**Plunger dial indicator: product brief**

**Who and why**
- Small workshops, schools and hobby machinists who check heights, run-out and flatness.
- They want a mechanical gauge with a round dial that needs no battery and fits the stands they own.
- A cheap product, sold under several labels. 20,000 a year.

**Measuring**
- Range 10 mm, read in 0.01 mm, with some travel to spare.
- Whole millimetres must show too, so nobody loses count.
- Error over the range: 0.02 mm at most.
- A sideways nudge at the tip may shift the reading by one division at most.
- Measuring force 0.4 to 1.5 N, with the tip pointing any way.
- Divisions at least 1.2 mm apart on the dial.
- Zero can be set at any position and fixed, without tools.

**Must fit**
- Gauge stands: round stem, 8 h6, at least 15 mm free to clamp.
- Standard contact points: M2.5, threads up to 5 mm long.
- Work close to a wall: spindle axis 10 mm at most from the back face.

**Size and mass**
- At most 65 mm wide, 30 mm deep and 130 mm long, including knobs and the full sweep of the spindle.
- At most 150 g, so light stands don't sag.

**Handling and surroundings**
- Users will push the spindle to its end by hand, with up to 100 N.
- They will also let it snap back from full travel.
- Bench use at 10 to 40 °C, with dust and fine chips. No immersion.
- A repairer must be able to open it and reach the movement without destroying parts.

**Open**
- Processes and suppliers.

**Design reasoning**

**What the numbers ask for**

One division is 0.01 mm of travel and has to be 1.2 mm or more on the dial, so the movement magnifies over a hundred times. At that gain a few microns of play show. Two load cases sit far apart: about 1 N while measuring, and 100 N when somebody pushes the spindle to its end. The second must never pass through the fine parts.

**Ten millimetres into ten turns**

I want one turn of the long hand per millimetre, over 100 ticks. With the ticks reaching 25.7 mm from the centre, their inner ends are still 1.4 mm apart.

A lever and toothed sector is one way to drive it. Within 65 mm of width the arm can be about 28 mm. Over ±5 mm its sine error, after the best scaling, still spans about 0.013 mm, two thirds of the allowance. A rack cut in the spindle is linear, so I take that.

One pinion alone can't do it: one turn per millimetre needs a pitch circle 0.32 mm across. So there are two steps. The finest hob I can count on is module 0.3. A rack pinion of 10 teeth turns once in 0.3π × 10 = 9.425 mm. A drive wheel of 66 teeth on its arbor turns a centre pinion of 7, a ratio of 9.429. The hand therefore turns once in 0.9996 mm, which costs 0.004 mm over the range. Round numbers, 100:10 with a rack pitch to match, would be exact, but two such wheels beside one pinion would span over 60 mm at this module, more than the 55 mm case.

The centre pinion also drives a take-up wheel of 70 teeth, exactly ten times slower. Its arbor carries a short hand over ten ticks, which counts millimetres.

**Keeping the spindle straight**

The spindle is 3.992 mm across and runs dry in two 4 mm guides, one at the outer end of the stem and one in a bush at the top, 77 mm apart over their outer ends. Play is 0.008 mm as drawn and up to 0.018 mm at the H5/h5 limits. Sideways movement of the rack shifts the reading by tan 25° of it: 0.004 to 0.008 mm. Guided in the 26.5 mm long stem alone, the rack could swing about 0.026 mm at the tightest fit, and the reading 0.012 mm. That already fails the one-division target.

A guide pin screwed into the spindle runs in a slot 0.03 mm wider than itself and keeps the rack facing the pinion.

**Taking the slack out**

The rack mesh has up to 0.06 mm of backlash as drawn, six divisions. A phosphor bronze hairspring on the take-up arbor loads the whole train one way. The strip is 0.6 × 0.1 mm, about 256 mm of it free, and wound one and a half turns at rest: 110,000 × 0.00005 × 9.42 / 256 = 0.20 N mm, or 0.02 N mm at the long hand. The hands are thin aluminium with counterweighted tails, so their weight doesn't overcome that.

**Force and stops**

The return spring has 25 coils of 0.2 mm wire, 2.6 mm outside, a rate of about 0.046 N/mm, and is wound with 0.06 N of initial tension. Stretched from 10 to 19.6 mm it pulls 0.50 N at rest and 0.96 N at 10 mm. The hairspring adds 0.13 to 0.22 N at the rack. The moving parts weigh about 11 g, which adds or takes 0.11 N.

Outward, the cap lands on a rubber ring over the bush. Inward, a spring pin through the spindle lands on the bush after 10.5 mm, so the teeth don't carry the hand's push. That push tries to drive the bush out of the case, and only its press fit resists. I estimate 230 N of hold at the loosest fit, still to be tested.

**One plate for the movement**

The wheels run between a 1.5 mm brass plate and two bridges on riveted pillars. This makes a unit that is built on the bench. The plate sits in a round recess and its screws pass through slots, so turning it sets the rack mesh. The alternative, pivot holes bored in the case, would leave the mesh to the tolerances of several parts.

The centre bridge is held at both ends because the long hand is pushed on with about 45 N. The hands sit on 1:50 tapers and can be lifted and reset.

**Zero, lock and face**

Turning the hand on its arbor would load the train at every setting. Instead the bezel turns, carrying the crystal and the keyed scale ring. A greased O-ring in the case bulges into a ramped groove 0.2 mm deep in the bezel. It retains, centres and brakes the bezel, yet lets it be prised off. Screws through the rim would hold harder but would have to follow the bezel round. A wave washer keeps the scale ring against its shoulder.

The lock screw draws down a small shoe: its heel stands in the case and its toe overlaps the bezel by 2 mm. Half a turn frees it.

**Making 20,000 a year**

- Case and bezel: aluminium turned from tube. The case is then milled, reamed and tapped. A casting would save metal, but its seats, recess and groove would still need cutting.
- Stem and bush: 303 stainless, turned, reamed and honed; the stem is ground to 8 h6.
- Spindle: 420 stainless, with the rack cut before hardening and the diameter ground after.
- Pinions and arbors: O1 tool steel, hardened, pivots ground. The arbor beside the teeth stays below their root so the hob can run out.
- Plate, bridges and guide: stamped brass. Pivot holes are reamed, since 0.8 mm is too small to pierce well in this sheet.
- Wheels: brass blanks, hobbed on their reamed bores.
- Dials: white coated aluminium, cut and engraved by laser.
- Back and crystal: moulded ABS and acrylic, with even walls.
- Bought: the screws except the lock screw, O-rings, the ball and the stop pin.

**Putting it together**

Stem, bush and spring anchor are pressed into the case, then one lap runs through both guides. The spindle goes in with its stop pin, ring, cap, tip, guide pin and return spring. The finished movement enters from the front, wound and turned clear of the rack. The guide goes on, the mesh is set and the plate screws are tightened. O-ring, inner dial, wave washer, scale ring and hands follow, then the bezel with its crystal, the lock, and the back.

**Check against the brief**

- Range and spare travel: met, 10.5 mm between stops.
- Whole millimetres: missed as drawn. The short hand moves one tick per turn of the long hand, but anticlockwise and past ticks without figures, so 3 mm can be read as 7. Its dial needs figures that run the same way.
- Error 0.02 mm: to be tested; the ratio uses 0.004.
- Sideways nudge: to be tested; play gives up to 0.008 mm, and bending of the spindle adds to it.
- Measuring force: to be tested; 0.43 to 1.46 N by estimate. Without initial tension, friction and a return spring 10 % weak would leave about 0.37 N, tip up at rest, which is too little. Tip down at 10 mm, friction and a spring 10 % strong would bring it to about 1.4 N. The 0.06 N wound into the spring lifts these ends to 0.37 + 0.06 = 0.43 N and 1.4 + 0.06 = 1.46 N. Both ends must be measured, since they clear the limits by only 0.03 and 0.04 N and the friction is estimated.
- Divisions: met, 1.4 mm at the narrowest.
- Zero setting: met, a full turn, locked by hand.
- Stem and contact thread: met; 17.5 mm of stem stands clear of the bezel's rim and the thread is 6 mm deep.
- Axis to back: met, 8.5 mm.
- Size: met; 59 mm wide over the lock knob, 24.5 mm deep over the domed crystal, 117 mm over the spindle's sweep.
- Mass: met, 124 g.
- 100 N push: missed; a brisk push can slip the long hand or the drive wheel, the first weak spot below. The press fits of the bush and of the stem, which holds the case in the stand, are to be tested.
- Snap-back: to be tested; the rubber ring takes the blow.
- Temperature and dust: to be tested. The close fits are no seal against liquid.
- Opening for repair: to be tested; prising the bezel off should take about 70 N.
- Cheapness: not costed. The thick turned case is the first place to look.
- Several labels: open; no part carries a name yet, and a place for one has to be drawn on the dial or back.

Two weak spots remain. Slammed inward at about 0.4 m/s or more, by estimate, the long hand or drive wheel can slip. A brisk push by hand is that fast, so the stop pin must land on a rubber ring fixed under the bush, clear of the spindle. The ring's size, and a lower place for the pin that keeps the 10.5 mm, have to be worked out so that 100 N squeezes the ring by less than the 1 mm left in the guide pin's slot, and the slip has to be tested. The pin would bear on such a ring in only two spots of about 1.1 by 1.5 mm, some 30 N/mm² at 100 N, which is likely to cut plain rubber, so a washer that spreads the load has to be worked out with it. And the ticks are engraved without black fill or figures, which keeps the dials simple but costs contrast; both dials must get the fill and the figures.

The model that follows still has the bare inward stop and the plain ticks. I won't release it until both are changed.

design.py (build123d, millimetres) builds the pieces and their assembly, and ends with product, the parts list, where each made piece names the folder of its shop programs. Its other words: bodies: what moves as one, the first standing still; joins: how the copies of a body hold; joints: a tree, each at 0 in the pose drawn; after: joints that move first; holds_by: the pair that keeps a setting, or hand, or load; stops: copies that meet at the end of a range; couples: gears, screws, belts and cables; springs: their two ends; order: each copy with the way it comes from, and how far; show: about six seconds of the product at work; stands: false if it is held, hung or bolted down; mounted: what a wall, door or bench holds; comes_out: pulls right out; yearly: how many are made in a year; spec: the ratings, loads, sizes and flows of such a product; tolerances: datums, sizes and fits that matter, by piece. Part 1 of 2:

FILE: design.py
"""Plunger dial indicator, 0-10 mm x 0.01 mm."""
from math import acos, atan2, cos, degrees, pi, radians, sin, sqrt, tan

from build123d import *


# Places are given as the dial is read: x right, y up, z toward the reader, from where the spindle crosses the dial's axis.
CENTRE_HEIGHT = 70
STROKE = 10.5                                             # 10 of range and 0.5 of overtravel
PLAY, TIGHT, EDGE, CHAMFER = 0.03, 0.03, 0.2, 0.3         # running fit, press fit, broken edge, lead-in
FINE_PLAY = 0.008                                         # least play of the dry spindle in its lapped guides, and of the oiled pivots
GRIP = 0.02                                               # lighter press fit, of the take-up wheel and the collet
CORNER_R = 1                                              # corners of stampings
PITCH = {1.6: 0.35, 2: 0.4, 2.5: 0.45, 3: 0.5}            # ISO metric coarse threads

# Case and back
CASE_D, CASE_REAR, CASE_STEP, CASE_FRONT = 55, -6.5, 4.9, 8.4
CASE_BORE, RECESS_D, BEZEL_BORE, BEZEL_PLAY = 41, 49.5, 54.2, 0.15
CASE_NOSE_D = BEZEL_BORE - BEZEL_PLAY
SEAT_D, SPOT_D, SPOT_Y = 7, 8.5, 27                       # seats of stem and bush
POCKET_W = 4                                              # room for the return spring
RELIEF_R, RELIEF_FLOOR = 11.2, 5.3                        # room for the wheels
BACK_T, RIB_W, RIB_H = 2, 1.2, 1                          # flat back with a centring rib
BACK_M, BACK_SCREW_L, BACK_SCREW_R, BACK_SCREWS, SINK_D = 2, 6, 23.8, 3, 4.6
SCREW_M, SCREW_L, SCREW_HOLE = 1.6, 4, 1.8                # screws of the movement
SCREW_TAP, BACK_TAP = 3.8, 4.8                            # depths of thread

# Spindle, stem and bush
STEM_D, STEM_L, STEM_CHAMFER, BUSH_H = 8, 19.5, 0.6, 3.5  # stem 8 h6 for gauge stands (ISO 463)
SPIGOT_L, GUIDE_BORE, GUIDE_L, CLEAR_BORE = 7, 4, 6.5, 4.3   # the guides lie at the outer ends, clear of the rack
SPINDLE_D = GUIDE_BORE - FINE_PLAY
BUFFER_BORE, BUFFER_CORD = 3.8, 1.9                       # the O-ring is stretched on the spindle, but drawn free
STOP_D, STOP_L, STOP_X = 1.5, 8, 0.25                     # the inward stop, a cross pin that lands on the bush
STOP_Y = SPOT_Y - SPIGOT_L - STROKE - STOP_D / 2
END_M, STUD_L, END_TAP = 2.5, 4.5, 6                      # M2.5 contact thread (ISO 463)
CAP_D, CAP_H, CAP_DOME, CAP_RIBS = 7, 3.5, 0.6, 32
POINT_L, COLLAR_D, COLLAR_H, COLLAR_RIBS, CONE_D, NOSE_D, BALL_D, BALL_OUT = 7, 5, 2.7, 24, 3.7, 2.7, 2, 0.5
SPINDLE_FOOT, SPINDLE_TOP = POINT_L - CENTRE_HEIGHT, SPOT_Y + BUSH_H + BUFFER_CORD

# Gear train: the long hand turns once in 0.3 pi x 10 x 7 / 66 = 0.9996 mm, the take-up wheel a tenth as far
MODULE, PRESSURE, BACKLASH = 0.3, 25, 0.03
RACK_TEETH, DRIVE_TEETH, CENTRE_TEETH, TAKE_UP_TEETH = 10, 66, 7, 70
SHIFT, ADDENDUM = 0.4, 0.8                                # pinions are shifted out and topped, wheels shifted in
RACK_PITCH, RACK_LINE, RACK_GAPS, RACK_FACE = pi * MODULE, GUIDE_BORE / 2 - MODULE, range(-13, 3), 3.6
WHEEL_Z, WHEEL_T, WHEEL_BORE, WINDOW_D, WINDOW_R, WINDOWS = 5.8, 1, 1.8, 4.2, 5.4, 5
CENTRE_FACE = (4.8, 7.1)
PIVOT_HOLE, BEARING_L, END_SHAKE = 0.8, 0.7, 0.1          # the rest of each pivot hole is an oil sink
PIVOT_ZONE = 0.05                                         # position tolerance of the centre pinion's two pivot holes
HAND_HOLE, HAND_GRIP, HAND_TAPER = 0.7, 0.01, 1 / 50      # a hub grips its taper over the last 0.5 mm, and can be lifted and reset
ARBOR_D, SHOULDER_D, SHOULDER_L, CENTRE_ARBOR_D = 1.6, 2.4, 0.6, 1.5
PINION_X = -RACK_LINE - MODULE * (RACK_TEETH / 2 + SHIFT)
PINION_AT = (PINION_X, sqrt((MODULE * (DRIVE_TEETH + CENTRE_TEETH) / 2)**2 - PINION_X**2))
COUNTER_ANGLE, COUNTER_OUT = 247, MODULE * (TAKE_UP_TEETH + CENTRE_TEETH) / 2
COUNTER_AT = (COUNTER_OUT * cos(radians(COUNTER_ANGLE)), COUNTER_OUT * sin(radians(COUNTER_ANGLE)))

# Plate, pillars and bridges
PLATE_D, PLATE_T, PLATE_FRONT, PLATE_SCREW_R, SLOT_L = RECESS_D - 0.05, 1.5, 9, 22.2, 3.2
PLATE_Z = PLATE_FRONT - PLATE_T
WRENCH_HOLE = 2                                           # a pin wrench swings the plate; its long pin holds the wound wheel by a window
WRENCH_AT = [(side * (COUNTER_AT[0] - WINDOW_R), side * COUNTER_AT[1]) for side in (1, -1)]
PILLAR_D, PILLAR_HOLE, PILLAR_SINK, LONG_PILLAR, SHORT_PILLAR = 4, 2.5, 3.5, 11, 4
PEG_D, DOWEL_H = PILLAR_HOLE - 0.015, 0.8                 # the pillars' pegs locate them in the plate, and the bridges on them
BRIDGE_T, CENTRE_BRIDGE_W, LOBE_R, PIVOT_LOBE_R, FORK_X, FORK_Y = 1, 7, 2.7, 1.25, -9, 3
WHEEL_PILLARS = [(-16.5, 5), (-16.5, -5)]
CENTRE_PILLARS = [(14, 0), (-12.5, 0)]
GUIDE_PILLARS = [(14, 8), (14, -8)]
BRIDGE_Z, CENTRE_BRIDGE_Z = PLATE_Z - LONG_PILLAR, PLATE_Z - SHORT_PILLAR   # the faces that lie on the pillars

# Guide and return spring
PIN_Y, PIN_D, PIN_END, PIN_M, PIN_THREAD, HEX_AF, HEX_L = -4, 2, 10.6, 2, 3.5, 3, 2
GUIDE_X, GUIDE_T, GUIDE_BEND_R, GUIDE_EDGE, GUIDE_SLOT = 9.3, 0.8, 0.8, 2.2, PIN_D + PLAY
GUIDE_RUN = (PIN_Y - 1, PIN_Y + STROKE + 1)               # the pin never meets the slot's ends
ANCHOR_AT, POST_HOLE, POST_COLLAR, POST_SHANK, POST_HEAD = (7.5, -22), 2, 2.8, 1.4, 1.7
NECK_D, NECK_W = 1.2, 2                                   # where the springs' hooks lie
SPRING_D, SPRING_WIRE, SPRING_COILS, SPRING_FREE = 2.6, 0.2, 25, 10
SPRING_TENSION = 0.06                                     # initial tension wound into the return spring, in newtons
SPRING_HOOK = NECK_D / 2 + SPRING_WIRE                    # how far a hook reaches past its pin's axis
SPRING_L = PIN_Y - ANCHOR_AT[1] + 2 * SPRING_HOOK

# Hairspring: its first half turn is soldered round the collet, the others widen clockwise to a hook soldered on the post
HAIR_T, HAIR_W, HAIR_Z, HAIR_PITCH, HAIR_HALVES, HAIR_WIND = 0.1, 0.6, 3.9, 0.7, 17, 540
TAIL_R, TAIL_ARC, HAIR_HOOK, HAIR_TURN = 20, 40, 190, 80   # the tail is straight when free, and keeps the coils apart over the stroke
COLLET_D, COLLET_SEAT, COLLET_H = 4.4, 3.6, WHEEL_Z - SHOULDER_L - HAIR_Z
HAIR_RADII = [(COLLET_SEAT + HAIR_T + k * HAIR_PITCH) / 2 for k in range(HAIR_HALVES)]
HOOK_R, HAIR_MID = (NECK_D + HAIR_T) / 2, HAIR_Z + HAIR_W / 2
HOOK_AT = (Vector(HAIR_RADII[-1] - TAIL_R, 0) + Vector(TAIL_R - HOOK_R, 0).rotate(Axis.Z, -TAIL_ARC)).rotate(Axis.Z, HAIR_TURN)
POST_AT = (COUNTER_AT[0] + HOOK_AT.X, COUNTER_AT[1] + HOOK_AT.Y)
POST_REACH = PLATE_Z - HAIR_MID                           # from a post's neck to the face that its collar seats on

# Dials and hands
DIAL_T, TICK_W, TICK_DEPTH, ZERO_ANGLE = 0.6, 0.3, 0.3, 148
RING_Z, RING_OPENING, TICKS, TICK_R, TICK_L = 10.7, 33.8, 100, 25.7, (2.6, 3.6)   # every fifth tick is long
RING_D, TAB_D, INNER_DIAL_D, DIAL_HOLE = 53, 1.8, 40.6, 2
COUNTER_HOLE = 2.6                                        # clears the counter hub's rivet at any height on its taper
DIAL_SCREWS, DIAL_SCREW_L = [(0, 18.5), (0, -18.5)], 2    # under the scale ring
COUNTER_R, COUNTER_TICKS, COUNTER_TICK_L = 5, 10, 1.1
HAND_T, RIVET_H, RIVET_LIP, HUB_H = 0.25, 0.35, 0.25, 0.8
HAND_Z, COUNTER_HAND_Z = 12, 10.3
HAND = dict(length=24.5, root=1, tip=0.3, tail=8.3, bob=1.7, boss=3.6, hub=3.2, hole=2)
COUNTER_HAND = dict(length=4.7, root=0.8, tip=0.4, tail=2.6, bob=1.1, boss=2.8, hub=2.3, hole=1.6)

# Bezel and crystal
BEZEL_D, BEZEL_FRONT, BAND, BEZEL_RIBS, RIM_D, RIM_R = 58, 14.5, (10, 13.3), 180, 57, 0.6
BEZEL_REAR, LAND_D, SIGHT_D, LIP_D = 5, 56.4, 52.2, 54.7
LEAD_IN, RING_SEAT, FUNNEL, NOTCH_D, NOTCH_R = 0.7, RING_D + 0.2, (9.2, 10.2), 2, 26.05   # a funnel centres the scale ring
CRYSTAL_D, CRYSTAL_T, CRYSTAL_Z, CRYSTAL_DOME = 55.1, 1.5, 12.3, 2.2
CRYSTAL_SEAT, CRYSTAL_GROOVE = CRYSTAL_D - 0.1, CRYSTAL_T + 0.05       # the dome stays sprung in its groove
GATE_SINK, GATE_H = 0.6, 0.8                              # a flat on the rear half of the rim sinks the gate's scar
RETAINER_BORE, RETAINER_CORD, RETAINER_Z, GROOVE_W = 52, 1.5, 6.75, 1.9   # a greased O-ring holds and brakes the bezel
DETENT_D, DETENT_RAMP = BEZEL_BORE + 0.4, 0.5             # its ramped seat in the bezel, which can be prised off
WAVE_OD, WAVE_ID, WAVE_T, WAVE_GAP, WAVE_BEND_R, WAVE_SQUEEZE = 52.8, 49.8, 0.4, 1.5, 1, 0.4   # wave washer, round the plate's rim
WAVE_RISE = RING_Z - CASE_FRONT - WAVE_T
KNURL_DEPTH = 0.25

# Bezel lock
LOCK_ANGLE, LOCK_Z, KNOB_D, KNOB_H, KNOB_DOME, KNOB_RIBS = 37, 2, 9, 4.7, 1, 30
LOCK_M, LOCK_L = 3, 7
SHOE_T, SHOE_W, SHOE_TOE, SHOE_HOLE, SHOE_BEND_R = 1, 6.4, 5, 3.2, 1.5
HEEL_AT, HEEL_W, HEEL_H, HEEL_HOLE = 5.5, 2.4, 3.5, 3.1

UP = (Align.CENTER, Align.CENTER, Align.MIN)
CUT = Mode.SUBTRACT


def polar(r, angle):
    return r * cos(radians(angle)), r * sin(radians(angle))


def rod(d, start, end, mode=Mode.ADD):
    """A round between two heights."""
    with Locations((0, 0, min(start, end))):
        Cylinder(d / 2, abs(end - start), align=UP, mode=mode)


def drill_depth(m, thread):
    return thread + 2 * PITCH[m]


def tapped(m, thread):
    """A blind tapped hole, down from the current place."""
    rod(m, 0, -thread, CUT)
    rod(m - PITCH[m], 0, -drill_depth(m, thread), CUT)


def rims(part, d, *heights):
    """The circular edges of one diameter at these heights."""
    return [e for e in part.edges().filter_by(GeomType.CIRCLE)
            if abs(2 * e.radius - d) < 1e-4 and any(abs(e.arc_center.Z - z) < 1e-4 for z in heights)]


def relief(m):
    """Diameter and width of the undercut at a thread's shoulder."""
    return round(m - 1.4 * PITCH[m], 1), round(2 * PITCH[m] + 0.3, 1)


def stud(m, length):
    """A threaded stud below z = 0, with its undercut."""
    d, width = relief(m)
    with BuildPart(mode=Mode.PRIVATE) as p:
        rod(d, 0, -width)
        rod(m, -width, -length)
        chamfer(rims(p, m, -length), 0.7 * PITCH[m])
    return p.part


def tip_diameter(teeth, shift):
    return MODULE * (teeth + 2 * shift + 2 * (ADDENDUM if shift > 0 else 1))


def gear(teeth, shift):
    """The outline of an involute gear, with a tooth on +x."""
    pressure = radians(PRESSURE)
    base, tip = MODULE * teeth / 2 * cos(pressure), tip_diameter(teeth, shift) / 2
    root = MODULE * (teeth / 2 + shift - 1.25)
    foot = max(base, root)

    def flank(r):
        roll = acos(base / r)
        half = (pi / 2 + 2 * shift * tan(pressure) - BACKLASH / MODULE) / teeth
        return polar(r, degrees(half + tan(pressure) - pressure - tan(roll) + roll))

    with BuildSketch(mode=Mode.PRIVATE) as tooth:
        with BuildLine():
            Line((0, 0), flank(foot))
            ThreePointArc(flank(foot), flank((foot + tip) / 2), flank(tip))
            mirror(about=Plane.XZ)
            RadiusArc(flank(tip), (flank(tip)[0], -flank(tip)[1]), tip)
        make_face()
    with BuildSketch(mode=Mode.PRIVATE) as outline:
        Circle(root)
        with PolarLocations(0, teeth):
            add(tooth.sketch)
    return outline.sketch


def knurl(d, ribs):
    """The corners of a straight knurl's section: a crest, then a groove."""
    return [polar(d / 2 - depth, 360 * (k + part) / ribs) for k in range(ribs) for part, depth in ((-0.15, 0), (0.15, 0), (0.5, KNURL_DEPTH))]


def radial(angle, r, z=0):
    """A place on the case's rim: its z points outward, its x toward the reader."""
    return Location(Plane((*polar(r, angle), z), x_dir=(0, 0, 1), z_dir=(*polar(1, angle), 0)))


def make_case():
    with BuildPart() as p:
        rod(CASE_D, CASE_REAR, CASE_STEP)
        rod(CASE_NOSE_D, CASE_STEP, CASE_FRONT)
        chamfer(rims(p, CASE_D, CASE_REAR) + rims(p, CASE_NOSE_D, CASE_FRONT), EDGE)
        rod(CASE_BORE, CASE_REAR, CASE_FRONT, CUT)
        chamfer(rims(p, CASE_BORE, CASE_REAR), CHAMFER)
        rod(RECESS_D, PLATE_Z, CASE_FRONT, CUT)
        with BuildSketch(Plane.XY.offset(RETAINER_Z + RETAINER_CORD / 2)):
            Circle(CASE_D / 2)
            Circle(RETAINER_BORE / 2, mode=CUT)
        extrude(amount=-GROOVE_W, mode=CUT)
        with Locations(radial(90, SPOT_Y), radial(270, SPOT_Y)):
            rod(SPOT_D, 0, 1, CUT)
            rod(SEAT_D, 0, -SPOT_Y, CUT)
        with Locations(radial(LOCK_ANGLE, LAND_D / 2, LOCK_Z)):
            rod(LOCK_M, 0, -LAND_D / 4, CUT)
            with Locations((-HEEL_AT, 0)):
                rod(HEEL_HOLE, 0, -HEEL_H, CUT)
        with BuildSketch(Plane.XY.offset(POST_REACH)):
            SlotCenterPoint((ANCHOR_AT[0], ANCHOR_AT[1] + POCKET_W), ANCHOR_AT, POCKET_W)
        extrude(amount=CASE_REAR - POST_REACH, mode=CUT)
        with Locations(PINION_AT, COUNTER_AT):
            rod(2 * RELIEF_R, RELIEF_FLOOR, PLATE_Z, CUT)
        with Locations(ANCHOR_AT):
            rod(POST_HOLE, POST_REACH, PLATE_Z, CUT)
        with Locations((PLATE_SCREW_R, 0, PLATE_Z), (-PLATE_SCREW_R, 0, PLATE_Z)):
            tapped(SCREW_M, SCREW_TAP)
        with Locations(Location((0, 0, CASE_REAR), (180, 0, 0))), PolarLocations(BACK_SCREW_R, BACK_SCREWS):
            tapped(BACK_M, BACK_TAP)
    return p.part


def make_back():
    rib_d = CASE_BORE - 0.3
    with BuildPart() as p:
        rod(CASE_D, -BACK_T, 0)
        fillet(rims(p, CASE_D, -BACK_T), 0.5)
        with BuildSketch():
            Circle(rib_d / 2)
            Circle(rib_d / 2 - RIB_W, mode=CUT)
        extrude(amount=RIB_H)
        fillet(rims(p, rib_d, 0) + rims(p, rib_d - 2 * RIB_W, 0), 0.5)
        with Locations(Location((0, 0, -BACK_T), (180, 0, 0))), PolarLocations(BACK_SCREW_R, BACK_SCREWS):
            CounterSinkHole(BACK_M / 2 + 0.1, SINK_D / 2, counter_sink_angle=90)
    return p.part


def make_sleeve(length, edge):
    """Stem or bush: a spigot for the case below z = 0, and a honed guide for the spindle at the outer end."""
    with BuildPart() as p:
        rod(STEM_D, 0, length)
        rod(SEAT_D + TIGHT, 0, -SPIGOT_L)
        chamfer(rims(p, STEM_D, length), edge)
        chamfer(rims(p, SEAT_D + TIGHT, -SPIGOT_L), CHAMFER)
        rod(GUIDE_BORE, -SPIGOT_L, length, CUT)
        rod(CLEAR_BORE, -SPIGOT_L, length - GUIDE_L, CUT)
        chamfer(rims(p, GUIDE_BORE, length), EDGE)
    return p.part


def make_stem():
    return make_sleeve(STEM_L, STEM_CHAMFER)


def make_bush():
    return make_sleeve(BUSH_H, CHAMFER)


def make_spindle():
    slope, depth = tan(radians(PRESSURE)), 1.25 * MODULE
    gap = RACK_PITCH / 2 + BACKLASH
    with BuildPart() as p:
        rod(SPINDLE_D, SPINDLE_FOOT, SPINDLE_TOP)
        chamfer(rims(p, SPINDLE_D, SPINDLE_FOOT, SPINDLE_TOP), EDGE)
        with BuildSketch(Plane.XZ):
            with Locations([(-RACK_LINE, PINION_AT[1] + k * RACK_PITCH) for k in RACK_GAPS]):
                Polygon((-depth, gap / 2 + depth * slope), (-depth, -gap / 2 - depth * slope),
                        (depth, -gap / 2 + depth * slope), (depth, gap / 2 - depth * slope), align=None)
        extrude(amount=SPINDLE_D, both=True, mode=CUT)
        with Locations(Location((0, 0, SPINDLE_TOP)), Location((0, 0, SPINDLE_FOOT), (180, 0, 0))):
            tapped(END_M, END_TAP)
        with Locations(Location((0, 0, PIN_Y), (0, 90, 0))):
            rod(PIN_M, -SPINDLE_D, SPINDLE_D, CUT)
        with Locations(Location((STOP_X, 0, STOP_Y), (90, 0, 0))):
            rod(STOP_D, -SPINDLE_D, SPINDLE_D, CUT)
    return p.part


def make_knob(d, height, dome, m, length):
    """A domed head on a stud."""
    with BuildPart(mode=Mode.PRIVATE) as p:
        with BuildSketch(Plane.XZ):
            with BuildLine():
                Polyline((0, height + dome), (0, 0), (d / 2, 0), (d / 2, height))
                TangentArc((0, height + dome), (d / 2, height), tangent=(1, 0))
            make_face()
        revolve()
        add(stud(m, length))
    return p.part


def make_cap():
    with BuildPart() as p:
        add(make_knob(CAP_D, CAP_H, CAP_DOME, END_M, STUD_L))
        with BuildSketch():
            Polygon(*knurl(CAP_D, CAP_RIBS), align=None)
        extrude(amount=STUD_L, both=True, mode=Mode.INTERSECT)
    return p.part


def make_lock_screw():
    """The diamond knurl is staggered rows of small pyramids."""
    pitch, core, sunk = pi * KNOB_D / KNOB_RIBS, KNOB_D - 2 * KNURL_DEPTH, KNURL_DEPTH / 8
    with BuildPart() as diamond:
        with BuildSketch(Plane.YZ.offset(core / 2 - sunk)):
            RegularPolygon(0.47 * pitch, 4)
        extrude(amount=KNURL_DEPTH + sunk, taper=40)
    with BuildPart() as p:
        add(make_knob(core, KNOB_H, KNOB_DOME, LOCK_M, LOCK_L))
        with Locations([Location((0, 0, row * pitch / 2), (0, 0, row * 180 / KNOB_RIBS)) for row in range(1, round(2 * KNOB_H / pitch))]):
            with PolarLocations(0, KNOB_RIBS):
                add(diamond.part)
    return p.part


def make_contact_point(crimped=True):
    nose, ball = POINT_L - BALL_OUT, POINT_L - BALL_D / 2
    with BuildPart() as p:
        with BuildSketch():
            Polygon(*knurl(COLLAR_D, COLLAR_RIBS), align=None)
        extrude(amount=COLLAR_H)
        with Locations((0, 0, COLLAR_H)):
            Cone(CONE_D / 2, NOSE_D / 2, nose - COLLAR_H, align=UP)
        add(stud(END_M, STUD_L))
        rod(BALL_D, ball - BALL_D / 2, ball if crimped else nose, CUT)
        with Locations((0, 0, ball)):
            Sphere(BALL_D / 2, arc_size1=0, align=UP, mode=CUT)   # the lip closes over the ball
    return p.part


def make_guide_pin():
    foot, neck = SPINDLE_D / 2, ANCHOR_AT[0] - SPINDLE_D / 2
    with BuildPart() as p:
        with BuildSketch():
            RegularPolygon(HEX_AF / 2, 6, major_radius=False)
        extrude(amount=HEX_L)
        rod(PIN_D, HEX_L, neck - NECK_W / 2)
        rod(NECK_D, neck - NECK_W / 2, neck + NECK_W / 2)
        rod(PIN_D, neck + NECK_W / 2, PIN_END - foot)
        add(stud(PIN_M, PIN_THREAD))
    return p.part


def make_spring_post():
    """One holds the return spring in the case, one the hairspring on the plate; a hollow punch drives them by the collar."""
    d, foot = POST_HOLE + TIGHT, POST_REACH + POST_SHANK
    with BuildPart() as p:
        rod(d, POST_REACH, foot)
        rod(POST_COLLAR, NECK_W / 2, POST_REACH)
        rod(NECK_D, -NECK_W / 2, NECK_W / 2)
        rod(POST_HOLE, -POST_HEAD, -NECK_W / 2)
        chamfer(rims(p, d, foot), EDGE / 2)
    return p.part


def make_return_spring():
    with BuildPart() as p:
        rod(SPRING_D, 0, SPRING_L)
        rod(SPRING_D - 2 * SPRING_WIRE, 0, SPRING_L, CUT)
    return p.part

def make_guide():
    """z = 0 lies on the pillars; the slotted flange stands up beside the spindle."""
    x, y = GUIDE_PILLARS[0]
    half, top, (low, high) = y + LOBE_R, GUIDE_EDGE - BRIDGE_Z, GUIDE_RUN
    with BuildPart() as p:
        with BuildSketch(Plane.XZ) as angle:
            Polygon((GUIDE_X, -GUIDE_T), (x + LOBE_R, -GUIDE_T), (x + LOBE_R, 0), (GUIDE_X + GUIDE_T, 0),
                    (GUIDE_X + GUIDE_T, top), (GUIDE_X, top), align=None)
            fillet(angle.vertices().sort_by_distance((GUIDE_X + GUIDE_T, 0))[0], GUIDE_BEND_R)
            fillet(angle.vertices().sort_by_distance((GUIDE_X, -GUIDE_T))[0], GUIDE_BEND_R + GUIDE_T)
        extrude(amount=half, both=True)
        fillet(p.edges().filter_by(Axis.Z).group_by(Axis.X)[-1], LOBE_R)
        fillet(p.edges().filter_by(Axis.X).group_by(Axis.Z)[-1], CORNER_R)
        with BuildSketch(Plane.YZ):
            SlotCenterPoint(((low + high) / 2, -BRIDGE_Z), (high, -BRIDGE_Z), GUIDE_SLOT)
        extrude(amount=x, mode=CUT)
        with Locations(GUIDE_PILLARS):
            Hole(SCREW_HOLE / 2)
    return p.part


def oil_sink(t):
    """The diameter of a pivot hole's countersink, in sheet of this thickness."""
    return round(PIVOT_HOLE + 2 * (t - BEARING_L), 1)

def make_main_plate():
    with BuildPart() as p:
        with BuildSketch():
            Circle(PLATE_D / 2)
            for d, places in ((POST_HOLE, [POST_AT]), (WRENCH_HOLE, WRENCH_AT), (SCREW_M, DIAL_SCREWS)):
                with Locations(places):
                    Circle(d / 2, mode=CUT)
            with PolarLocations(PLATE_SCREW_R, 2):            # the plate swings in these slots to set the rack's mesh
                SlotOverall(SLOT_L, SCREW_HOLE, rotation=90, mode=CUT)
        extrude(amount=PLATE_T)
        with Locations([(*xy, PLATE_T) for xy in ((0, 0), PINION_AT, COUNTER_AT)]):
            CounterSinkHole(PIVOT_HOLE / 2, oil_sink(PLATE_T) / 2, counter_sink_angle=90)
        with Locations([(*xy, PLATE_T) for xy in WHEEL_PILLARS + CENTRE_PILLARS + GUIDE_PILLARS]):
            CounterSinkHole(PILLAR_HOLE / 2, PILLAR_SINK / 2, counter_sink_angle=90)
    return p.part


def make_pillar(length, dowel, riveted=True):
    """z = 0 bears on the plate; the peg is riveted flush into its countersink, and the dowel stands in a bridge."""
    flare, end = (PILLAR_SINK - PILLAR_HOLE) / 2, -length - dowel
    with BuildPart() as p:
        rod(PILLAR_D, 0, -length)
        rod(PEG_D, end, PLATE_T if riveted else PLATE_T + flare / 2)
        if riveted:
            with Locations((0, 0, PLATE_T - flare)):
                Cone(PILLAR_HOLE / 2, PILLAR_SINK / 2, flare, align=UP)
        if dowel:
            chamfer(rims(p, PEG_D, end), EDGE / 2)
        with Locations(Location((0, 0, end), (180, 0, 0))):
            tapped(SCREW_M, SCREW_TAP + dowel)
    return p.part


def make_long_pillar():
    return make_pillar(LONG_PILLAR, DOWEL_H)


def make_short_pillar():
    return make_pillar(SHORT_PILLAR, DOWEL_H)


def make_guide_pillar():
    return make_pillar(LONG_PILLAR, 0)


def bridge_holes(pillars, pivots):
    """Seats for the pillars' dowels, and pivot holes with their oil sinks at the rear."""
    with Locations(pillars):
        Hole(PILLAR_HOLE / 2)
    with Locations([Location((*xy, 0), (180, 0, 0)) for xy in pivots]):
        CounterSinkHole(PIVOT_HOLE / 2, oil_sink(BRIDGE_T) / 2, counter_sink_angle=90)


def make_wheel_bridge():
    """A fork whose two prongs carry the rear pivots of the wheels."""
    (x, y), (px, py), (cx, cy), r = WHEEL_PILLARS[0], PINION_AT, COUNTER_AT, PIVOT_LOBE_R
    with BuildPart() as p:
        with BuildSketch() as s:
            Polygon((x - LOBE_R, -y - LOBE_R), (cx - r, cy - r), (cx + r, cy - r), (cx + r, cy + r), (FORK_X, -FORK_Y),
                    (FORK_X, FORK_Y), (px + r, py - r), (px + r, py + r), (px - r, py + r), (x - LOBE_R, y + LOBE_R), align=None)
            fillet(s.vertices().filter_by_position(Axis.X, x - PILLAR_D, FORK_X), LOBE_R)
            fillet(s.vertices().filter_by_position(Axis.X, cx - r - EDGE, 0), CORNER_R)
        extrude(amount=BRIDGE_T)
        bridge_holes(WHEEL_PILLARS, [PINION_AT, COUNTER_AT])
    return p.part


def make_centre_bridge():
    """It stands on a pillar at each end, and bears the push that seats the long hand."""
    (right, y), (left, _) = CENTRE_PILLARS
    with BuildPart() as p:
        with BuildSketch():
            SlotCenterPoint(((left + right) / 2, y), (right, y), CENTRE_BRIDGE_W)
        extrude(amount=BRIDGE_T)
        bridge_holes(CENTRE_PILLARS, [(0, 0)])
    return p.part


# The arbors as (diameter, from, to): the rear and front pivots, then the steps between them from the rear forward
def pivots(bridge, front):
    d = PIVOT_HOLE - FINE_PLAY
    return [(d, bridge - BRIDGE_T, bridge + END_SHAKE), (d, PLATE_Z - END_SHAKE, front)]


def hand_taper(z):
    """The two ends, as (radius, height), of the seat for the hand at this height."""
    return [((HAND_HOLE + HAND_GRIP - HAND_TAPER * (h + RIVET_H)) / 2, z + h) for h in (-2 * RIVET_H, HAND_T + HUB_H)]


def hand_seat(z):
    (r, foot), (tip, top) = hand_taper(z)
    with Locations((0, 0, foot)):
        Cone(r, tip, top - foot, align=UP)


WHEEL_SEAT = (WHEEL_Z, PLATE_Z - END_SHAKE)
RACK_ARBOR = pivots(BRIDGE_Z, PLATE_FRONT - EDGE) + [
    (ARBOR_D, BRIDGE_Z + END_SHAKE, -RACK_FACE / 2), (SHOULDER_D, -RACK_FACE / 2, WHEEL_Z - SHOULDER_L),
    (tip_diameter(RACK_TEETH, SHIFT), WHEEL_Z - SHOULDER_L, WHEEL_Z), (WHEEL_BORE + TIGHT, *WHEEL_SEAT)]
CENTRE_ARBOR = pivots(CENTRE_BRIDGE_Z, HAND_Z - 2 * RIVET_H) + [(CENTRE_ARBOR_D, CENTRE_BRIDGE_Z + END_SHAKE, PLATE_Z - END_SHAKE)]
TAKE_UP_ARBOR = pivots(BRIDGE_Z, COUNTER_HAND_Z - 2 * RIVET_H) + [
    (ARBOR_D, BRIDGE_Z + END_SHAKE, HAIR_Z), (WHEEL_BORE + GRIP, HAIR_Z, WHEEL_Z - SHOULDER_L), (SHOULDER_D, WHEEL_Z - SHOULDER_L, WHEEL_Z),
    (WHEEL_BORE + GRIP, *WHEEL_SEAT)]


def make_rack_pinion():
    """The drive wheel is pressed home against a flange, which holds it square; the hob runs out in the neck behind it."""
    with BuildPart() as p:
        for step in RACK_ARBOR:
            rod(*step)
        with BuildSketch():
            add(gear(RACK_TEETH, SHIFT))
        extrude(amount=RACK_FACE / 2, both=True)
    return p.part


def make_centre_pinion():
    with BuildPart() as p:
        for step in CENTRE_ARBOR:
            rod(*step)
        hand_seat(HAND_Z)
        with BuildSketch(Plane.XY.offset(CENTRE_FACE[0])):
            add(gear(CENTRE_TEETH, SHIFT))
        extrude(amount=CENTRE_FACE[1] - CENTRE_FACE[0])
    return p.part


def make_take_up_arbor():
    with BuildPart() as p:
        for step in TAKE_UP_ARBOR:
            rod(*step)
        hand_seat(COUNTER_HAND_Z)
    return p.part


def make_wheel(teeth):
    with BuildPart() as p:
        with BuildSketch():
            add(gear(teeth, -SHIFT))
            Circle(WHEEL_BORE / 2, mode=CUT)
            with PolarLocations(WINDOW_R, WINDOWS):
                Circle(WINDOW_D / 2, mode=CUT)
        extrude(amount=WHEEL_T)
    return p.part


def make_drive_wheel():
    return make_wheel(DRIVE_TEETH)


def make_take_up_wheel():
    return make_wheel(TAKE_UP_TEETH)


def make_collet():
    with BuildPart() as p:
        rod(COLLET_SEAT, 0, HAIR_W)
        rod(COLLET_D, HAIR_W, COLLET_H)
        rod(WHEEL_BORE, 0, COLLET_H, CUT)
    return p.part


def make_hairspring():
    with BuildPart() as p:
        with BuildLine() as path:
            last = JernArc((-HAIR_RADII[0], 0), (0, 1), HAIR_RADII[0], -180)
            for r in HAIR_RADII[1:]:
                last = JernArc(last @ 1, last % 1, r, -180)
            last = JernArc(last @ 1, last % 1, TAIL_R, -TAIL_ARC)
            JernArc(last @ 1, last % 1, HOOK_R, -HAIR_HOOK)
        with BuildSketch(Plane.XZ):
            with Locations((-HAIR_RADII[0], HAIR_W / 2)):
                Rectangle(HAIR_T, HAIR_W)
        sweep(path=path.line)
    return p.part


def make_scale_ring():
    """The zero lies on +x."""
    with BuildPart() as p:
        with BuildSketch():
            Circle(RING_D / 2)
            Circle(RING_OPENING / 2, mode=CUT)
            with Locations((NOTCH_R, 0)):                     # the tab that keys it to the bezel
                Circle(TAB_D / 2)
        extrude(amount=DIAL_T)
        with BuildSketch(Plane.XY.offset(DIAL_T)):
            for length, count in zip(TICK_L, (TICKS, TICKS // 5)):
                with PolarLocations(TICK_R - length / 2, count):
                    Rectangle(length, TICK_W)
        extrude(amount=-TICK_DEPTH, mode=CUT)
    return p.part


def make_inner_dial():
    with BuildPart() as p:
        with BuildSketch():
            Circle(INNER_DIAL_D / 2)
            Circle(DIAL_HOLE / 2, mode=CUT)
            with Locations(COUNTER_AT):
                Circle(COUNTER_HOLE / 2, mode=CUT)
            with Locations(DIAL_SCREWS):
                Circle(SCREW_HOLE / 2, mode=CUT)
        extrude(amount=DIAL_T)
        with BuildSketch(Plane.XY.offset(DIAL_T)):
            with Locations(COUNTER_AT):
                Circle(COUNTER_R + TICK_W / 2)
                Circle(COUNTER_R - TICK_W / 2, mode=CUT)
                with PolarLocations(COUNTER_R - COUNTER_TICK_L / 2, COUNTER_TICKS, start_angle=90):
                    Rectangle(COUNTER_TICK_L, TICK_W)
        extrude(amount=-TICK_DEPTH, mode=CUT)
    return p.part


def make_pointer(length, root, tip, tail, bob, boss, hole, **_):
    """A hand that points along +x; its tail flares into a drop."""
    side = [(-tail, 0.45 * bob), (bob - tail, root / 2), (0, root / 2), (length, tip / 2)]
    with BuildPart() as p:
        with BuildSketch():
            Polygon(*[(x, -y) for x, y in side], *reversed(side), align=None)
            with Locations((-tail, 0)):
                Circle(bob / 2)
            Circle(boss / 2)
            Circle(hole / 2, mode=CUT)
        extrude(amount=HAND_T)
    return p.part


def make_hand():
    return make_pointer(**HAND)


def make_counter_hand():
    return make_pointer(**COUNTER_HAND)


def make_rivet_hub(hub, hole, staked=True, **_):
    """Its end is staked over the back of the hand, round a pin that keeps the bore."""
    head = hole + 2 * RIVET_LIP
    with BuildPart() as p:
        rod(hub, HAND_T, HAND_T + HUB_H)
        rod(hole, 0, HAND_T)
        if staked:
            rod(head, 0, -RIVET_H)
        else:
            rod(hole, 0, -round(RIVET_H * (head**2 - HAND_HOLE**2) / (hole**2 - HAND_HOLE**2), 2))
        Hole(HAND_HOLE / 2)
    return p.part


def make_hub():
    return make_rivet_hub(**HAND)


def make_counter_hub():
    return make_rivet_hub(**COUNTER_HAND)


def bezel_bore():
    """The inside, as (diameter, height), from the rear mouth to the crystal's groove."""
    low, high, shoulder = RETAINER_Z - RETAINER_CORD / 2, RETAINER_Z + RETAINER_CORD / 2, RING_Z + DIAL_T
    return [(RETAINER_BORE + 2 * RETAINER_CORD, BEZEL_REAR), (BEZEL_BORE, BEZEL_REAR + LEAD_IN),
            (BEZEL_BORE, low), (DETENT_D, low + DETENT_RAMP), (DETENT_D, high - DETENT_RAMP), (BEZEL_BORE, high),
            (BEZEL_BORE, FUNNEL[0]), (RING_SEAT, FUNNEL[1]), (RING_SEAT, shoulder), (SIGHT_D, shoulder), (SIGHT_D, CRYSTAL_Z)]


def make_bezel():
    """The notch for the scale ring's tab lies on +x."""
    with BuildPart() as p:
        with BuildSketch(Plane.XY.offset(BAND[0])):
            Polygon(*knurl(BEZEL_D, BEZEL_RIBS), align=None)
        extrude(amount=BAND[1] - BAND[0])
        rod(LAND_D, BEZEL_REAR, BAND[0])
        rod(RIM_D, BAND[1], BEZEL_FRONT)
        fillet(rims(p, RIM_D, BEZEL_FRONT), RIM_R)
        with BuildSketch(Plane.XZ):
            Polygon((0, BEZEL_REAR), *[(d / 2, z) for d, z in bezel_bore()], (0, CRYSTAL_Z), align=None)
        revolve(mode=CUT)
        rod(LIP_D, CRYSTAL_Z, BEZEL_FRONT, CUT)
        rod(CRYSTAL_SEAT, CRYSTAL_Z, CRYSTAL_Z + CRYSTAL_GROOVE, CUT)
        chamfer(rims(p, LIP_D, BEZEL_FRONT), CHAMFER)
        chamfer(rims(p, LAND_D, BEZEL_REAR), EDGE)
        with Locations((NOTCH_R, 0)):
            rod(NOTCH_D, BEZEL_REAR, RING_Z + DIAL_T, CUT)
    return p.part


def make_crystal(degated=True):
    r = CRYSTAL_D / 2
    with BuildPart() as p:
        with BuildSketch(Plane.XZ):
            with BuildLine():
                for z in (0, CRYSTAL_T):
                    TangentArc((0, z + CRYSTAL_DOME), (r, z), tangent=(1, 0))
                Line((r, 0), (r, CRYSTAL_T))
                Line((0, CRYSTAL_DOME), (0, CRYSTAL_DOME + CRYSTAL_T))
            make_face()
        revolve()
        if degated:
            with Locations((r - GATE_SINK, 0)):
                Box(r, r, GATE_H, align=(Align.MIN, Align.CENTER, Align.MIN), mode=CUT)
    return p.part


def make_wave_washer():
    """An open ring, sharply crimped to three crests; it holds the scale ring on the bezel's shoulder with 0.7 N."""
    r = WAVE_OD / 2
    under = [(-r, 0), (-r / 2, WAVE_RISE), (r / 2, 0), (r, WAVE_RISE)]
    over = [(x, z + WAVE_T) for x, z in under]
    with BuildPart() as p:
        with BuildSketch(Plane.XZ) as wave:
            Polygon(*under, *reversed(over), align=None)
            for corners, radius in (((under[1], over[2]), WAVE_BEND_R), ((over[1], under[2]), WAVE_BEND_R + WAVE_T)):
                fillet([wave.vertices().sort_by_distance(corner)[0] for corner in corners], radius)
        extrude(amount=WAVE_OD, both=True)
        rod(WAVE_OD, -r, r, Mode.INTERSECT)
        rod(WAVE_ID, -r, r, CUT)
        with Locations((-r, 0)):
            Box(r, WAVE_GAP, r, mode=CUT)
    return p.part


def make_shoe():
    """The toe, on +x, lies on the bezel; the heel stands in a hole of the case."""
    inner, outer = SHOE_T / 2 - HEEL_AT, -SHOE_T / 2 - HEEL_AT
    with BuildPart() as p:
        with BuildSketch(Plane.XZ) as heel:
            Polygon((0, 0), (0, SHOE_T), (outer, SHOE_T), (outer, -HEEL_H), (inner, -HEEL_H), (inner, 0), align=None)
            fillet(heel.vertices().sort_by_distance((inner, 0))[0], SHOE_BEND_R)
            fillet(heel.vertices().sort_by_distance((outer, SHOE_T))[0], SHOE_BEND_R + SHOE_T)
        extrude(amount=HEEL_W / 2, both=True)
        with BuildSketch():
            with Locations(((SHOE_TOE - SHOE_W / 2) / 2, 0)):
                RectangleRounded(SHOE_TOE + SHOE_W / 2, SHOE_W, CORNER_R)
        extrude(amount=SHOE_T)
        Hole(SHOE_HOLE / 2)
    return p.part


def make_screw():
    """ISO 7045 M1.6 x 4."""
    with BuildPart() as p:
        rod(3.2, 0, 1.3)
        fillet(rims(p, 3.2, 1.3), 0.7)
        rod(SCREW_M, 0, -SCREW_L)
    return p.part


def make_dial_screw():
    """Precision pan head screw JCIS 10-70 M1.6 x 2."""
    with BuildPart() as p:
        rod(2.4, 0, 0.5)
        fillet(rims(p, 2.4, 0.5), 0.2)
        rod(SCREW_M, 0, -DIAL_SCREW_L)
    return p.part


def make_back_screw():
    """ISO 10642 M2 x 6."""
    with BuildPart() as p:
        rod(BACK_M, 0, -BACK_SCREW_L)
        with Locations((0, 0, -1.24)):
            Cone(BACK_M / 2, 2.24, 1.24, align=UP)
    return p.part


def make_stop_pin():
    """ISO 8752 spring pin 1.5 x 8."""
    # drawn as it sits in its hole, with its slot shut
    with BuildPart() as p:
        rod(STOP_D, -STOP_L / 2, STOP_L / 2)
        Hole(STOP_D / 2 - 0.3)
    return p.part


def make_o_ring(bore, cord):
    with BuildPart() as p:
        Torus((bore + cord) / 2, cord / 2)
    return p.part


def make_buffer_ring():
    return make_o_ring(BUFFER_BORE, BUFFER_CORD)


def make_retainer():
    # squeezed 13 % between case and bezel, but drawn round
    return make_o_ring(RETAINER_BORE, RETAINER_CORD)


def make_ball():
    with BuildPart() as p:
        Sphere(BALL_D / 2)
    return p.part


DIAL = Location((0, 0, CENTRE_HEIGHT), (90, 0, 0))


def at(xy=(0, 0), z=0, turn=0):
    return DIAL * Location((*xy, z), (0, 0, turn))


def behind(xy, z):
    """A place that faces the back."""
    return at(xy, z) * Rotation(180, 0, 0)


def on_spindle(y, tilt=0):
    return Location((0, 0, CENTRE_HEIGHT + y), (tilt, 0, 0))


def wheel_at(xy, teeth):
    """A wheel, turned into mesh with the centre pinion."""
    way = degrees(atan2(xy[1], xy[0]))
    return at(xy, WHEEL_Z, way * (1 + CENTRE_TEETH / teeth) + 180 + 180 / teeth)


def point(place):
    return list(place.position)


LOCK = DIAL * radial(LOCK_ANGLE, LAND_D / 2, LOCK_Z)
SPRING_FOOT = at((ANCHOR_AT[0], ANCHOR_AT[1] - SPRING_HOOK))
SPRING_HEAD = at((ANCHOR_AT[0], PIN_Y + SPRING_HOOK))

if __name__ == "__main__":
    screw, dial_screw, back_screw = make_screw(), make_dial_screw(), make_back_screw()
    long_pillar, guide_pillar, short_pillar, post = make_long_pillar(), make_guide_pillar(), make_short_pillar(), make_spring_post()
    back_holes = [polar(BACK_SCREW_R, 360 * k / BACK_SCREWS) for k in range(BACK_SCREWS)]
    assembly = Compound(children=[
        at() * make_case(),  # Case-1
        on_spindle(-SPOT_Y, 180) * make_stem(),  # Stem-1
        on_spindle(SPOT_Y) * make_bush(),  # Bush-1
        at(z=CASE_REAR) * make_back(),  # Back-1
        *[behind(xy, CASE_REAR - BACK_T + SINK_D / 2 - 2.24) * back_screw for xy in back_holes],  # Back screw
        on_spindle(0) * make_spindle(),  # Spindle-1

        on_spindle(SPINDLE_TOP - BUFFER_CORD / 2) * make_buffer_ring(),  # Buffer ring-1
        on_spindle(SPINDLE_TOP) * make_cap(),  # Cap-1
        on_spindle(SPINDLE_FOOT, 180) * make_contact_point(),  # Contact point-1
        on_spindle(BALL_D / 2 - CENTRE_HEIGHT) * make_ball(),  # Ball-1
        at((STOP_X, STOP_Y)) * make_stop_pin(),  # Stop pin-1
        at((SPINDLE_D / 2, PIN_Y)) * Rotation(0, 90, 0) * make_guide_pin(),  # Guide pin-1
        at(ANCHOR_AT) * post,  # Spring post-1
        Location(SPRING_FOOT.position, (0, 0, 45)) * make_return_spring(),  # Return spring-1
        at(z=PLATE_Z) * make_main_plate(),  # Main plate-1
        *[at(xy, PLATE_Z) * long_pillar for xy in WHEEL_PILLARS],  # Long pillar
        *[at(xy, PLATE_Z) * guide_pillar for xy in GUIDE_PILLARS],  # Guide pillar
        *[at(xy, PLATE_Z) * short_pillar for xy in CENTRE_PILLARS],  # Short pillar
        at(z=BRIDGE_Z - BRIDGE_T) * make_wheel_bridge(),  # Wheel bridge-1
        at(z=CENTRE_BRIDGE_Z - BRIDGE_T) * make_centre_bridge(),  # Centre bridge-1

        at(z=BRIDGE_Z) * make_guide(),  # Guide-1
        *[behind(xy, BRIDGE_Z - BRIDGE_T) * screw for xy in WHEEL_PILLARS],  # Screw
        *[behind(xy, BRIDGE_Z - GUIDE_T) * screw for xy in GUIDE_PILLARS],  # Screw
        *[behind(xy, CENTRE_BRIDGE_Z - BRIDGE_T) * screw for xy in CENTRE_PILLARS],  # Screw
        *[at((x, 0), PLATE_FRONT) * screw for x in (PLATE_SCREW_R, -PLATE_SCREW_R)],  # Screw
        at(PINION_AT) * make_rack_pinion(),  # Rack pinion-1
        at() * make_centre_pinion(),  # Centre pinion-1
        at(COUNTER_AT) * make_take_up_arbor(),  # Take-up arbor-1
        wheel_at(PINION_AT, DRIVE_TEETH) * make_drive_wheel(),  # Drive wheel-1
        wheel_at(COUNTER_AT, TAKE_UP_TEETH) * make_take_up_wheel(),  # Take-up wheel-1
        at(COUNTER_AT, HAIR_Z) * make_collet(),  # Collet-1
        at(COUNTER_AT, HAIR_Z, HAIR_TURN) * make_hairspring(),  # Hairspring-1
        at(POST_AT, HAIR_MID) * post,  # Spring post-2
        at(z=PLATE_FRONT) * make_inner_dial(),  # Inner dial-1
        *[at(xy, PLATE_FRONT + DIAL_T) * dial_screw for xy in DIAL_SCREWS],  # Dial screw
        at(COUNTER_AT, COUNTER_HAND_Z, 90) * make_counter_hand(),  # Counter hand-1
        at(COUNTER_AT, COUNTER_HAND_Z) * make_counter_hub(),  # Counter hub-1
        at(z=HAND_Z, turn=ZERO_ANGLE) * make_hand(),  # Hand-1
        at(z=HAND_Z) * make_hub(),  # Hub-1
        at(z=RETAINER_Z) * make_retainer(),  # Retainer-1
        at(z=CASE_FRONT) * make_wave_washer(),  # Wave washer-1
        at(z=RING_Z, turn=ZERO_ANGLE) * make_scale_ring(),  # Scale ring-1
        at(turn=ZERO_ANGLE) * make_bezel(),  # Bezel-1
        at(z=CRYSTAL_Z) * make_crystal(),  # Crystal-1
        LOCK * make_shoe(),  # Shoe-1
        LOCK * Location((0, 0, SHOE_T)) * make_lock_screw(),  # Lock screw-1
    ])


def made(name, material, finish, **more):
    return {name: {"folder": name.lower().replace(" ", "_").replace("-", "_"), "material": material, "finish": finish, **more}}


def thread(male, m, start, end):
    return {"male": male, "d": m, "pitch": PITCH[m], "from": start, "to": end}


def male(m, length):
    return [thread(True, m, [0, 0, -relief(m)[1]], [0, 0, -length])]


def put(*copies, way, travel=25):
    return {"put": list(copies), "from": way, "travel": travel}


def centre_bearing(z):
    """Its place is held from the pillar holes, which are reamed in the same jig."""
    return {"features": [{"at": [0, 0, z], "d": PIVOT_HOLE, "position": PIVOT_ZONE}]}


def lapped(length):
    """The limits of a spindle guide, once it is pressed in and lapped."""
    return {"features": [{"at": [0, 0, length - GUIDE_L / 2], "d": GUIDE_BORE, "size": "H5", "ra": 0.2}]}


FRONT, REAR, ABOVE, BELOW = [0, -1, 0], [0, 1, 0], [0, 0, 1], [0, 0, -1]
LOCK_WAY = [cos(radians(LOCK_ANGLE)), 0, sin(radians(LOCK_ANGLE))]
DRIVE_RATIO, HAND_RATIO, COUNTER_RATIO = 360 / (RACK_TEETH * RACK_PITCH), -DRIVE_TEETH / CENTRE_TEETH, -CENTRE_TEETH / TAKE_UP_TEETH
PILLARS = [f"{kind} pillar-{k}" for kind in ("Long", "Guide", "Short") for k in (1, 2)]

product = {
    "name": "Dial indicator 0-10 mm x 0.01 mm",
    "yearly": 20000,
    "pieces": {
        **made("Case", "aluminium 6061-T6", "aluminium",
               threads=[thread(False, LOCK_M, [*polar(CASE_D / 2, LOCK_ANGLE), LOCK_Z], [*polar(CASE_BORE / 2, LOCK_ANGLE), LOCK_Z])]),
        **made("Stem", "stainless steel 303", "stainless steel"),
        **made("Bush", "stainless steel 303", "stainless steel"),
        **made("Back", "ABS", "black plastic"),
        **made("Spindle", "stainless steel 420", "stainless steel",
               threads=[thread(False, END_M, [0, 0, SPINDLE_TOP], [0, 0, SPINDLE_TOP - END_TAP]),
                        thread(False, END_M, [0, 0, SPINDLE_FOOT], [0, 0, SPINDLE_FOOT + END_TAP]),
                        thread(False, PIN_M, [SPINDLE_D / 2, 0, PIN_Y], [-SPINDLE_D / 2, 0, PIN_Y])]),
        **made("Cap", "brass C360", "nickel", threads=male(END_M, STUD_L)),
        **made("Contact point", "stainless steel 304", "stainless steel", threads=male(END_M, STUD_L), set=True),
        **made("Guide pin", "alloy steel 42CrMo4", "blackened steel", threads=male(PIN_M, PIN_THREAD)),
        **made("Spring post", "brass C360", "brass"),
        **made("Return spring", "spring steel", "steel", flexible=True),
        **made("Main plate", "brass C260", "brass"),
        **made("Long pillar", "brass C260", "brass", set=True),
        **made("Guide pillar", "brass C260", "brass", set=True),
        **made("Short pillar", "brass C260", "brass", set=True),
        **made("Wheel bridge", "brass C260", "brass"),
        **made("Centre bridge", "brass C260", "brass"),
        **made("Guide", "brass C260", "brass"),
        **made("Rack pinion", "tool steel O1", "steel"),
        **made("Centre pinion", "tool steel O1", "steel"),
        **made("Take-up arbor", "tool steel O1", "steel"),
        **made("Drive wheel", "brass C260", "brass"),
        **made("Take-up wheel", "brass C260", "brass"),
        **made("Collet", "brass C360", "brass"),
        **made("Hairspring", "phosphor bronze", "bronze", flexible=True),
        **made("Inner dial", "aluminium 5052-H32", "white paint"),   # both dials are cut from coil-coated sheet
        **made("Scale ring", "aluminium 5052-H32", "white paint"),
        **made("Hand", "aluminium 6061-T6", "black paint"),          # light, so that its weight doesn't unload the train
        **made("Counter hand", "aluminium 6061-T6", "black paint"),
        **made("Hub", "brass C260", "brass", set=True),
        **made("Counter hub", "brass C260", "brass", set=True),
        **made("Wave washer", "phosphor bronze", "bronze", flexible=True),
        **made("Bezel", "aluminium 6063-T6", "aluminium"),
        **made("Crystal", "acrylic", "clear"),
        **made("Shoe", "stainless steel 420", "stainless steel"),
        **made("Lock screw", "brass C360", "nickel", threads=male(LOCK_M, LOCK_L)),
        "Screw": {"bought": "ISO7045 M1.6x4"},
        "Dial screw": {"bought": "precision pan head screw JCIS 10-70 M1.6x2", "material": "steel", "finish": "zinc steel",
                       "threads": [thread(True, SCREW_M, [0, 0, 0], [0, 0, -DIAL_SCREW_L])]},
        "Back screw": {"bought": "ISO10642 M2x6"},
        "Stop pin": {"bought": "slotted spring pin ISO 8752 1.5x8", "material": "spring steel", "finish": "steel"},
        "Buffer ring": {"bought": "ORING 3.8x1.9", "material": "rubber NBR", "finish": "black rubber"},
        "Retainer": {"bought": "ORING 52x1.5", "material": "rubber NBR", "finish": "black rubber"},
        "Ball": {"bought": "BALL 2"},
    },
    "bodies": {
        "case": ["Case-1"],
        "spindle": ["Spindle-1", "Cap-1", "Buffer ring-1", "Contact point-1", "Ball-1", "Guide pin-1", "Stop pin-1"],
        "drive arbor": ["Rack pinion-1", "Drive wheel-1"],
        "centre arbor": ["Centre pinion-1", "Hub-1", "Hand-1"],
        "take-up arbor": ["Take-up arbor-1", "Take-up wheel-1", "Collet-1", "Hairspring-1", "Counter hub-1", "Counter hand-1"],
        "bezel": ["Bezel-1", "Crystal-1", "Scale ring-1"],
        "lock screw": ["Lock screw-1"],
    },
    "joins": [
        *[[copy, "Case-1", "press"] for copy in ("Stem-1", "Bush-1", "Spring post-1")],
        *[[copy, "Main plate-1", "stake"] for copy in PILLARS], ["Spring post-2", "Main plate-1", "press"],
        *[[copy, "Take-up arbor-1", "press"] for copy in ("Take-up wheel-1", "Collet-1", "Counter hub-1")],
        ["Drive wheel-1", "Rack pinion-1", "press"], ["Hub-1", "Centre pinion-1", "press"],
        ["Hub-1", "Hand-1", "stake"], ["Counter hub-1", "Counter hand-1", "stake"],
        ["Hairspring-1", "Collet-1", "solder"],           # its hook is soldered to Spring post-2 too, which is of another body
        ["Stop pin-1", "Spindle-1", "press"], ["Ball-1", "Contact point-1", "crimp"],
        ["Crystal-1", "Bezel-1", "snap"],
        # threadlocker, on the inner threads that the spindle's return shakes; cap and contact point unscrew by hand
        ["Guide pin-1", "Spindle-1", "glue"],
        *[[f"Screw-{k}", copy, "glue"] for k, copy in enumerate(PILLARS + 2 * ["Case-1"], 1)],
    ],
    "joints": [
        {"name": "plunge", "type": "slide", "on": "case", "moves": "spindle", "at": point(at()), "axis": ABOVE, "range": [0, STROKE]},
        {"name": "drive", "type": "hinge", "on": "case", "moves": "drive arbor", "at": point(at(PINION_AT)), "axis": FRONT,
         "range": [0, STROKE * DRIVE_RATIO]},
        {"name": "hand", "type": "hinge", "on": "case", "moves": "centre arbor", "at": point(at()), "axis": FRONT,
         "range": [STROKE * DRIVE_RATIO * HAND_RATIO, 0]},
        {"name": "counter", "type": "hinge", "on": "case", "moves": "take-up arbor", "at": point(at(COUNTER_AT)), "axis": FRONT,
         "range": [0, STROKE * DRIVE_RATIO * HAND_RATIO * COUNTER_RATIO]},
        {"name": "lock", "type": "screw", "on": "case", "moves": "lock screw", "at": point(LOCK), "axis": LOCK_WAY,
         "pitch": PITCH[LOCK_M], "range": [0, 360 * (LOCK_L - 1) / PITCH[LOCK_M]], "comes_out": True},
        {"name": "zero", "type": "hinge", "on": "case", "moves": "bezel", "at": point(at()), "axis": FRONT,
         "after": {"lock": 180}, "holds_by": ["Shoe-1", "Bezel-1"]},
    ],
    "stops": [
        {"joint": "plunge", "at": 0, "between": ["Buffer ring-1", "Bush-1"]},
        {"joint": "plunge", "at": STROKE, "between": ["Stop pin-1", "Bush-1"]},
        {"joint": "lock", "at": 0, "between": ["Lock screw-1", "Shoe-1"]},
    ],
    "couples": [
        {"follows": "drive", "drive": "plunge", "ratio": DRIVE_RATIO, "between": ["Rack pinion-1", "Spindle-1"]},
        {"follows": "hand", "drive": "drive", "ratio": HAND_RATIO, "between": ["Centre pinion-1", "Drive wheel-1"]},
        {"follows": "counter", "drive": "hand", "ratio": COUNTER_RATIO, "between": ["Take-up wheel-1", "Centre pinion-1"]},
    ],
    "springs": [
        {"copy": "Return spring-1", "from": ["case", point(SPRING_FOOT)], "to": ["spindle", point(SPRING_HEAD)]},
        {"copy": "Hairspring-1", "from": ["case", point(at(POST_AT, HAIR_MID, HAIR_TURN - TAIL_ARC - HAIR_HOOK) * Location((HOOK_R, 0)))],
         "to": ["take-up arbor", point(at(COUNTER_AT, HAIR_MID, HAIR_TURN) * Location((-HAIR_RADII[0], 0)))]},
    ],
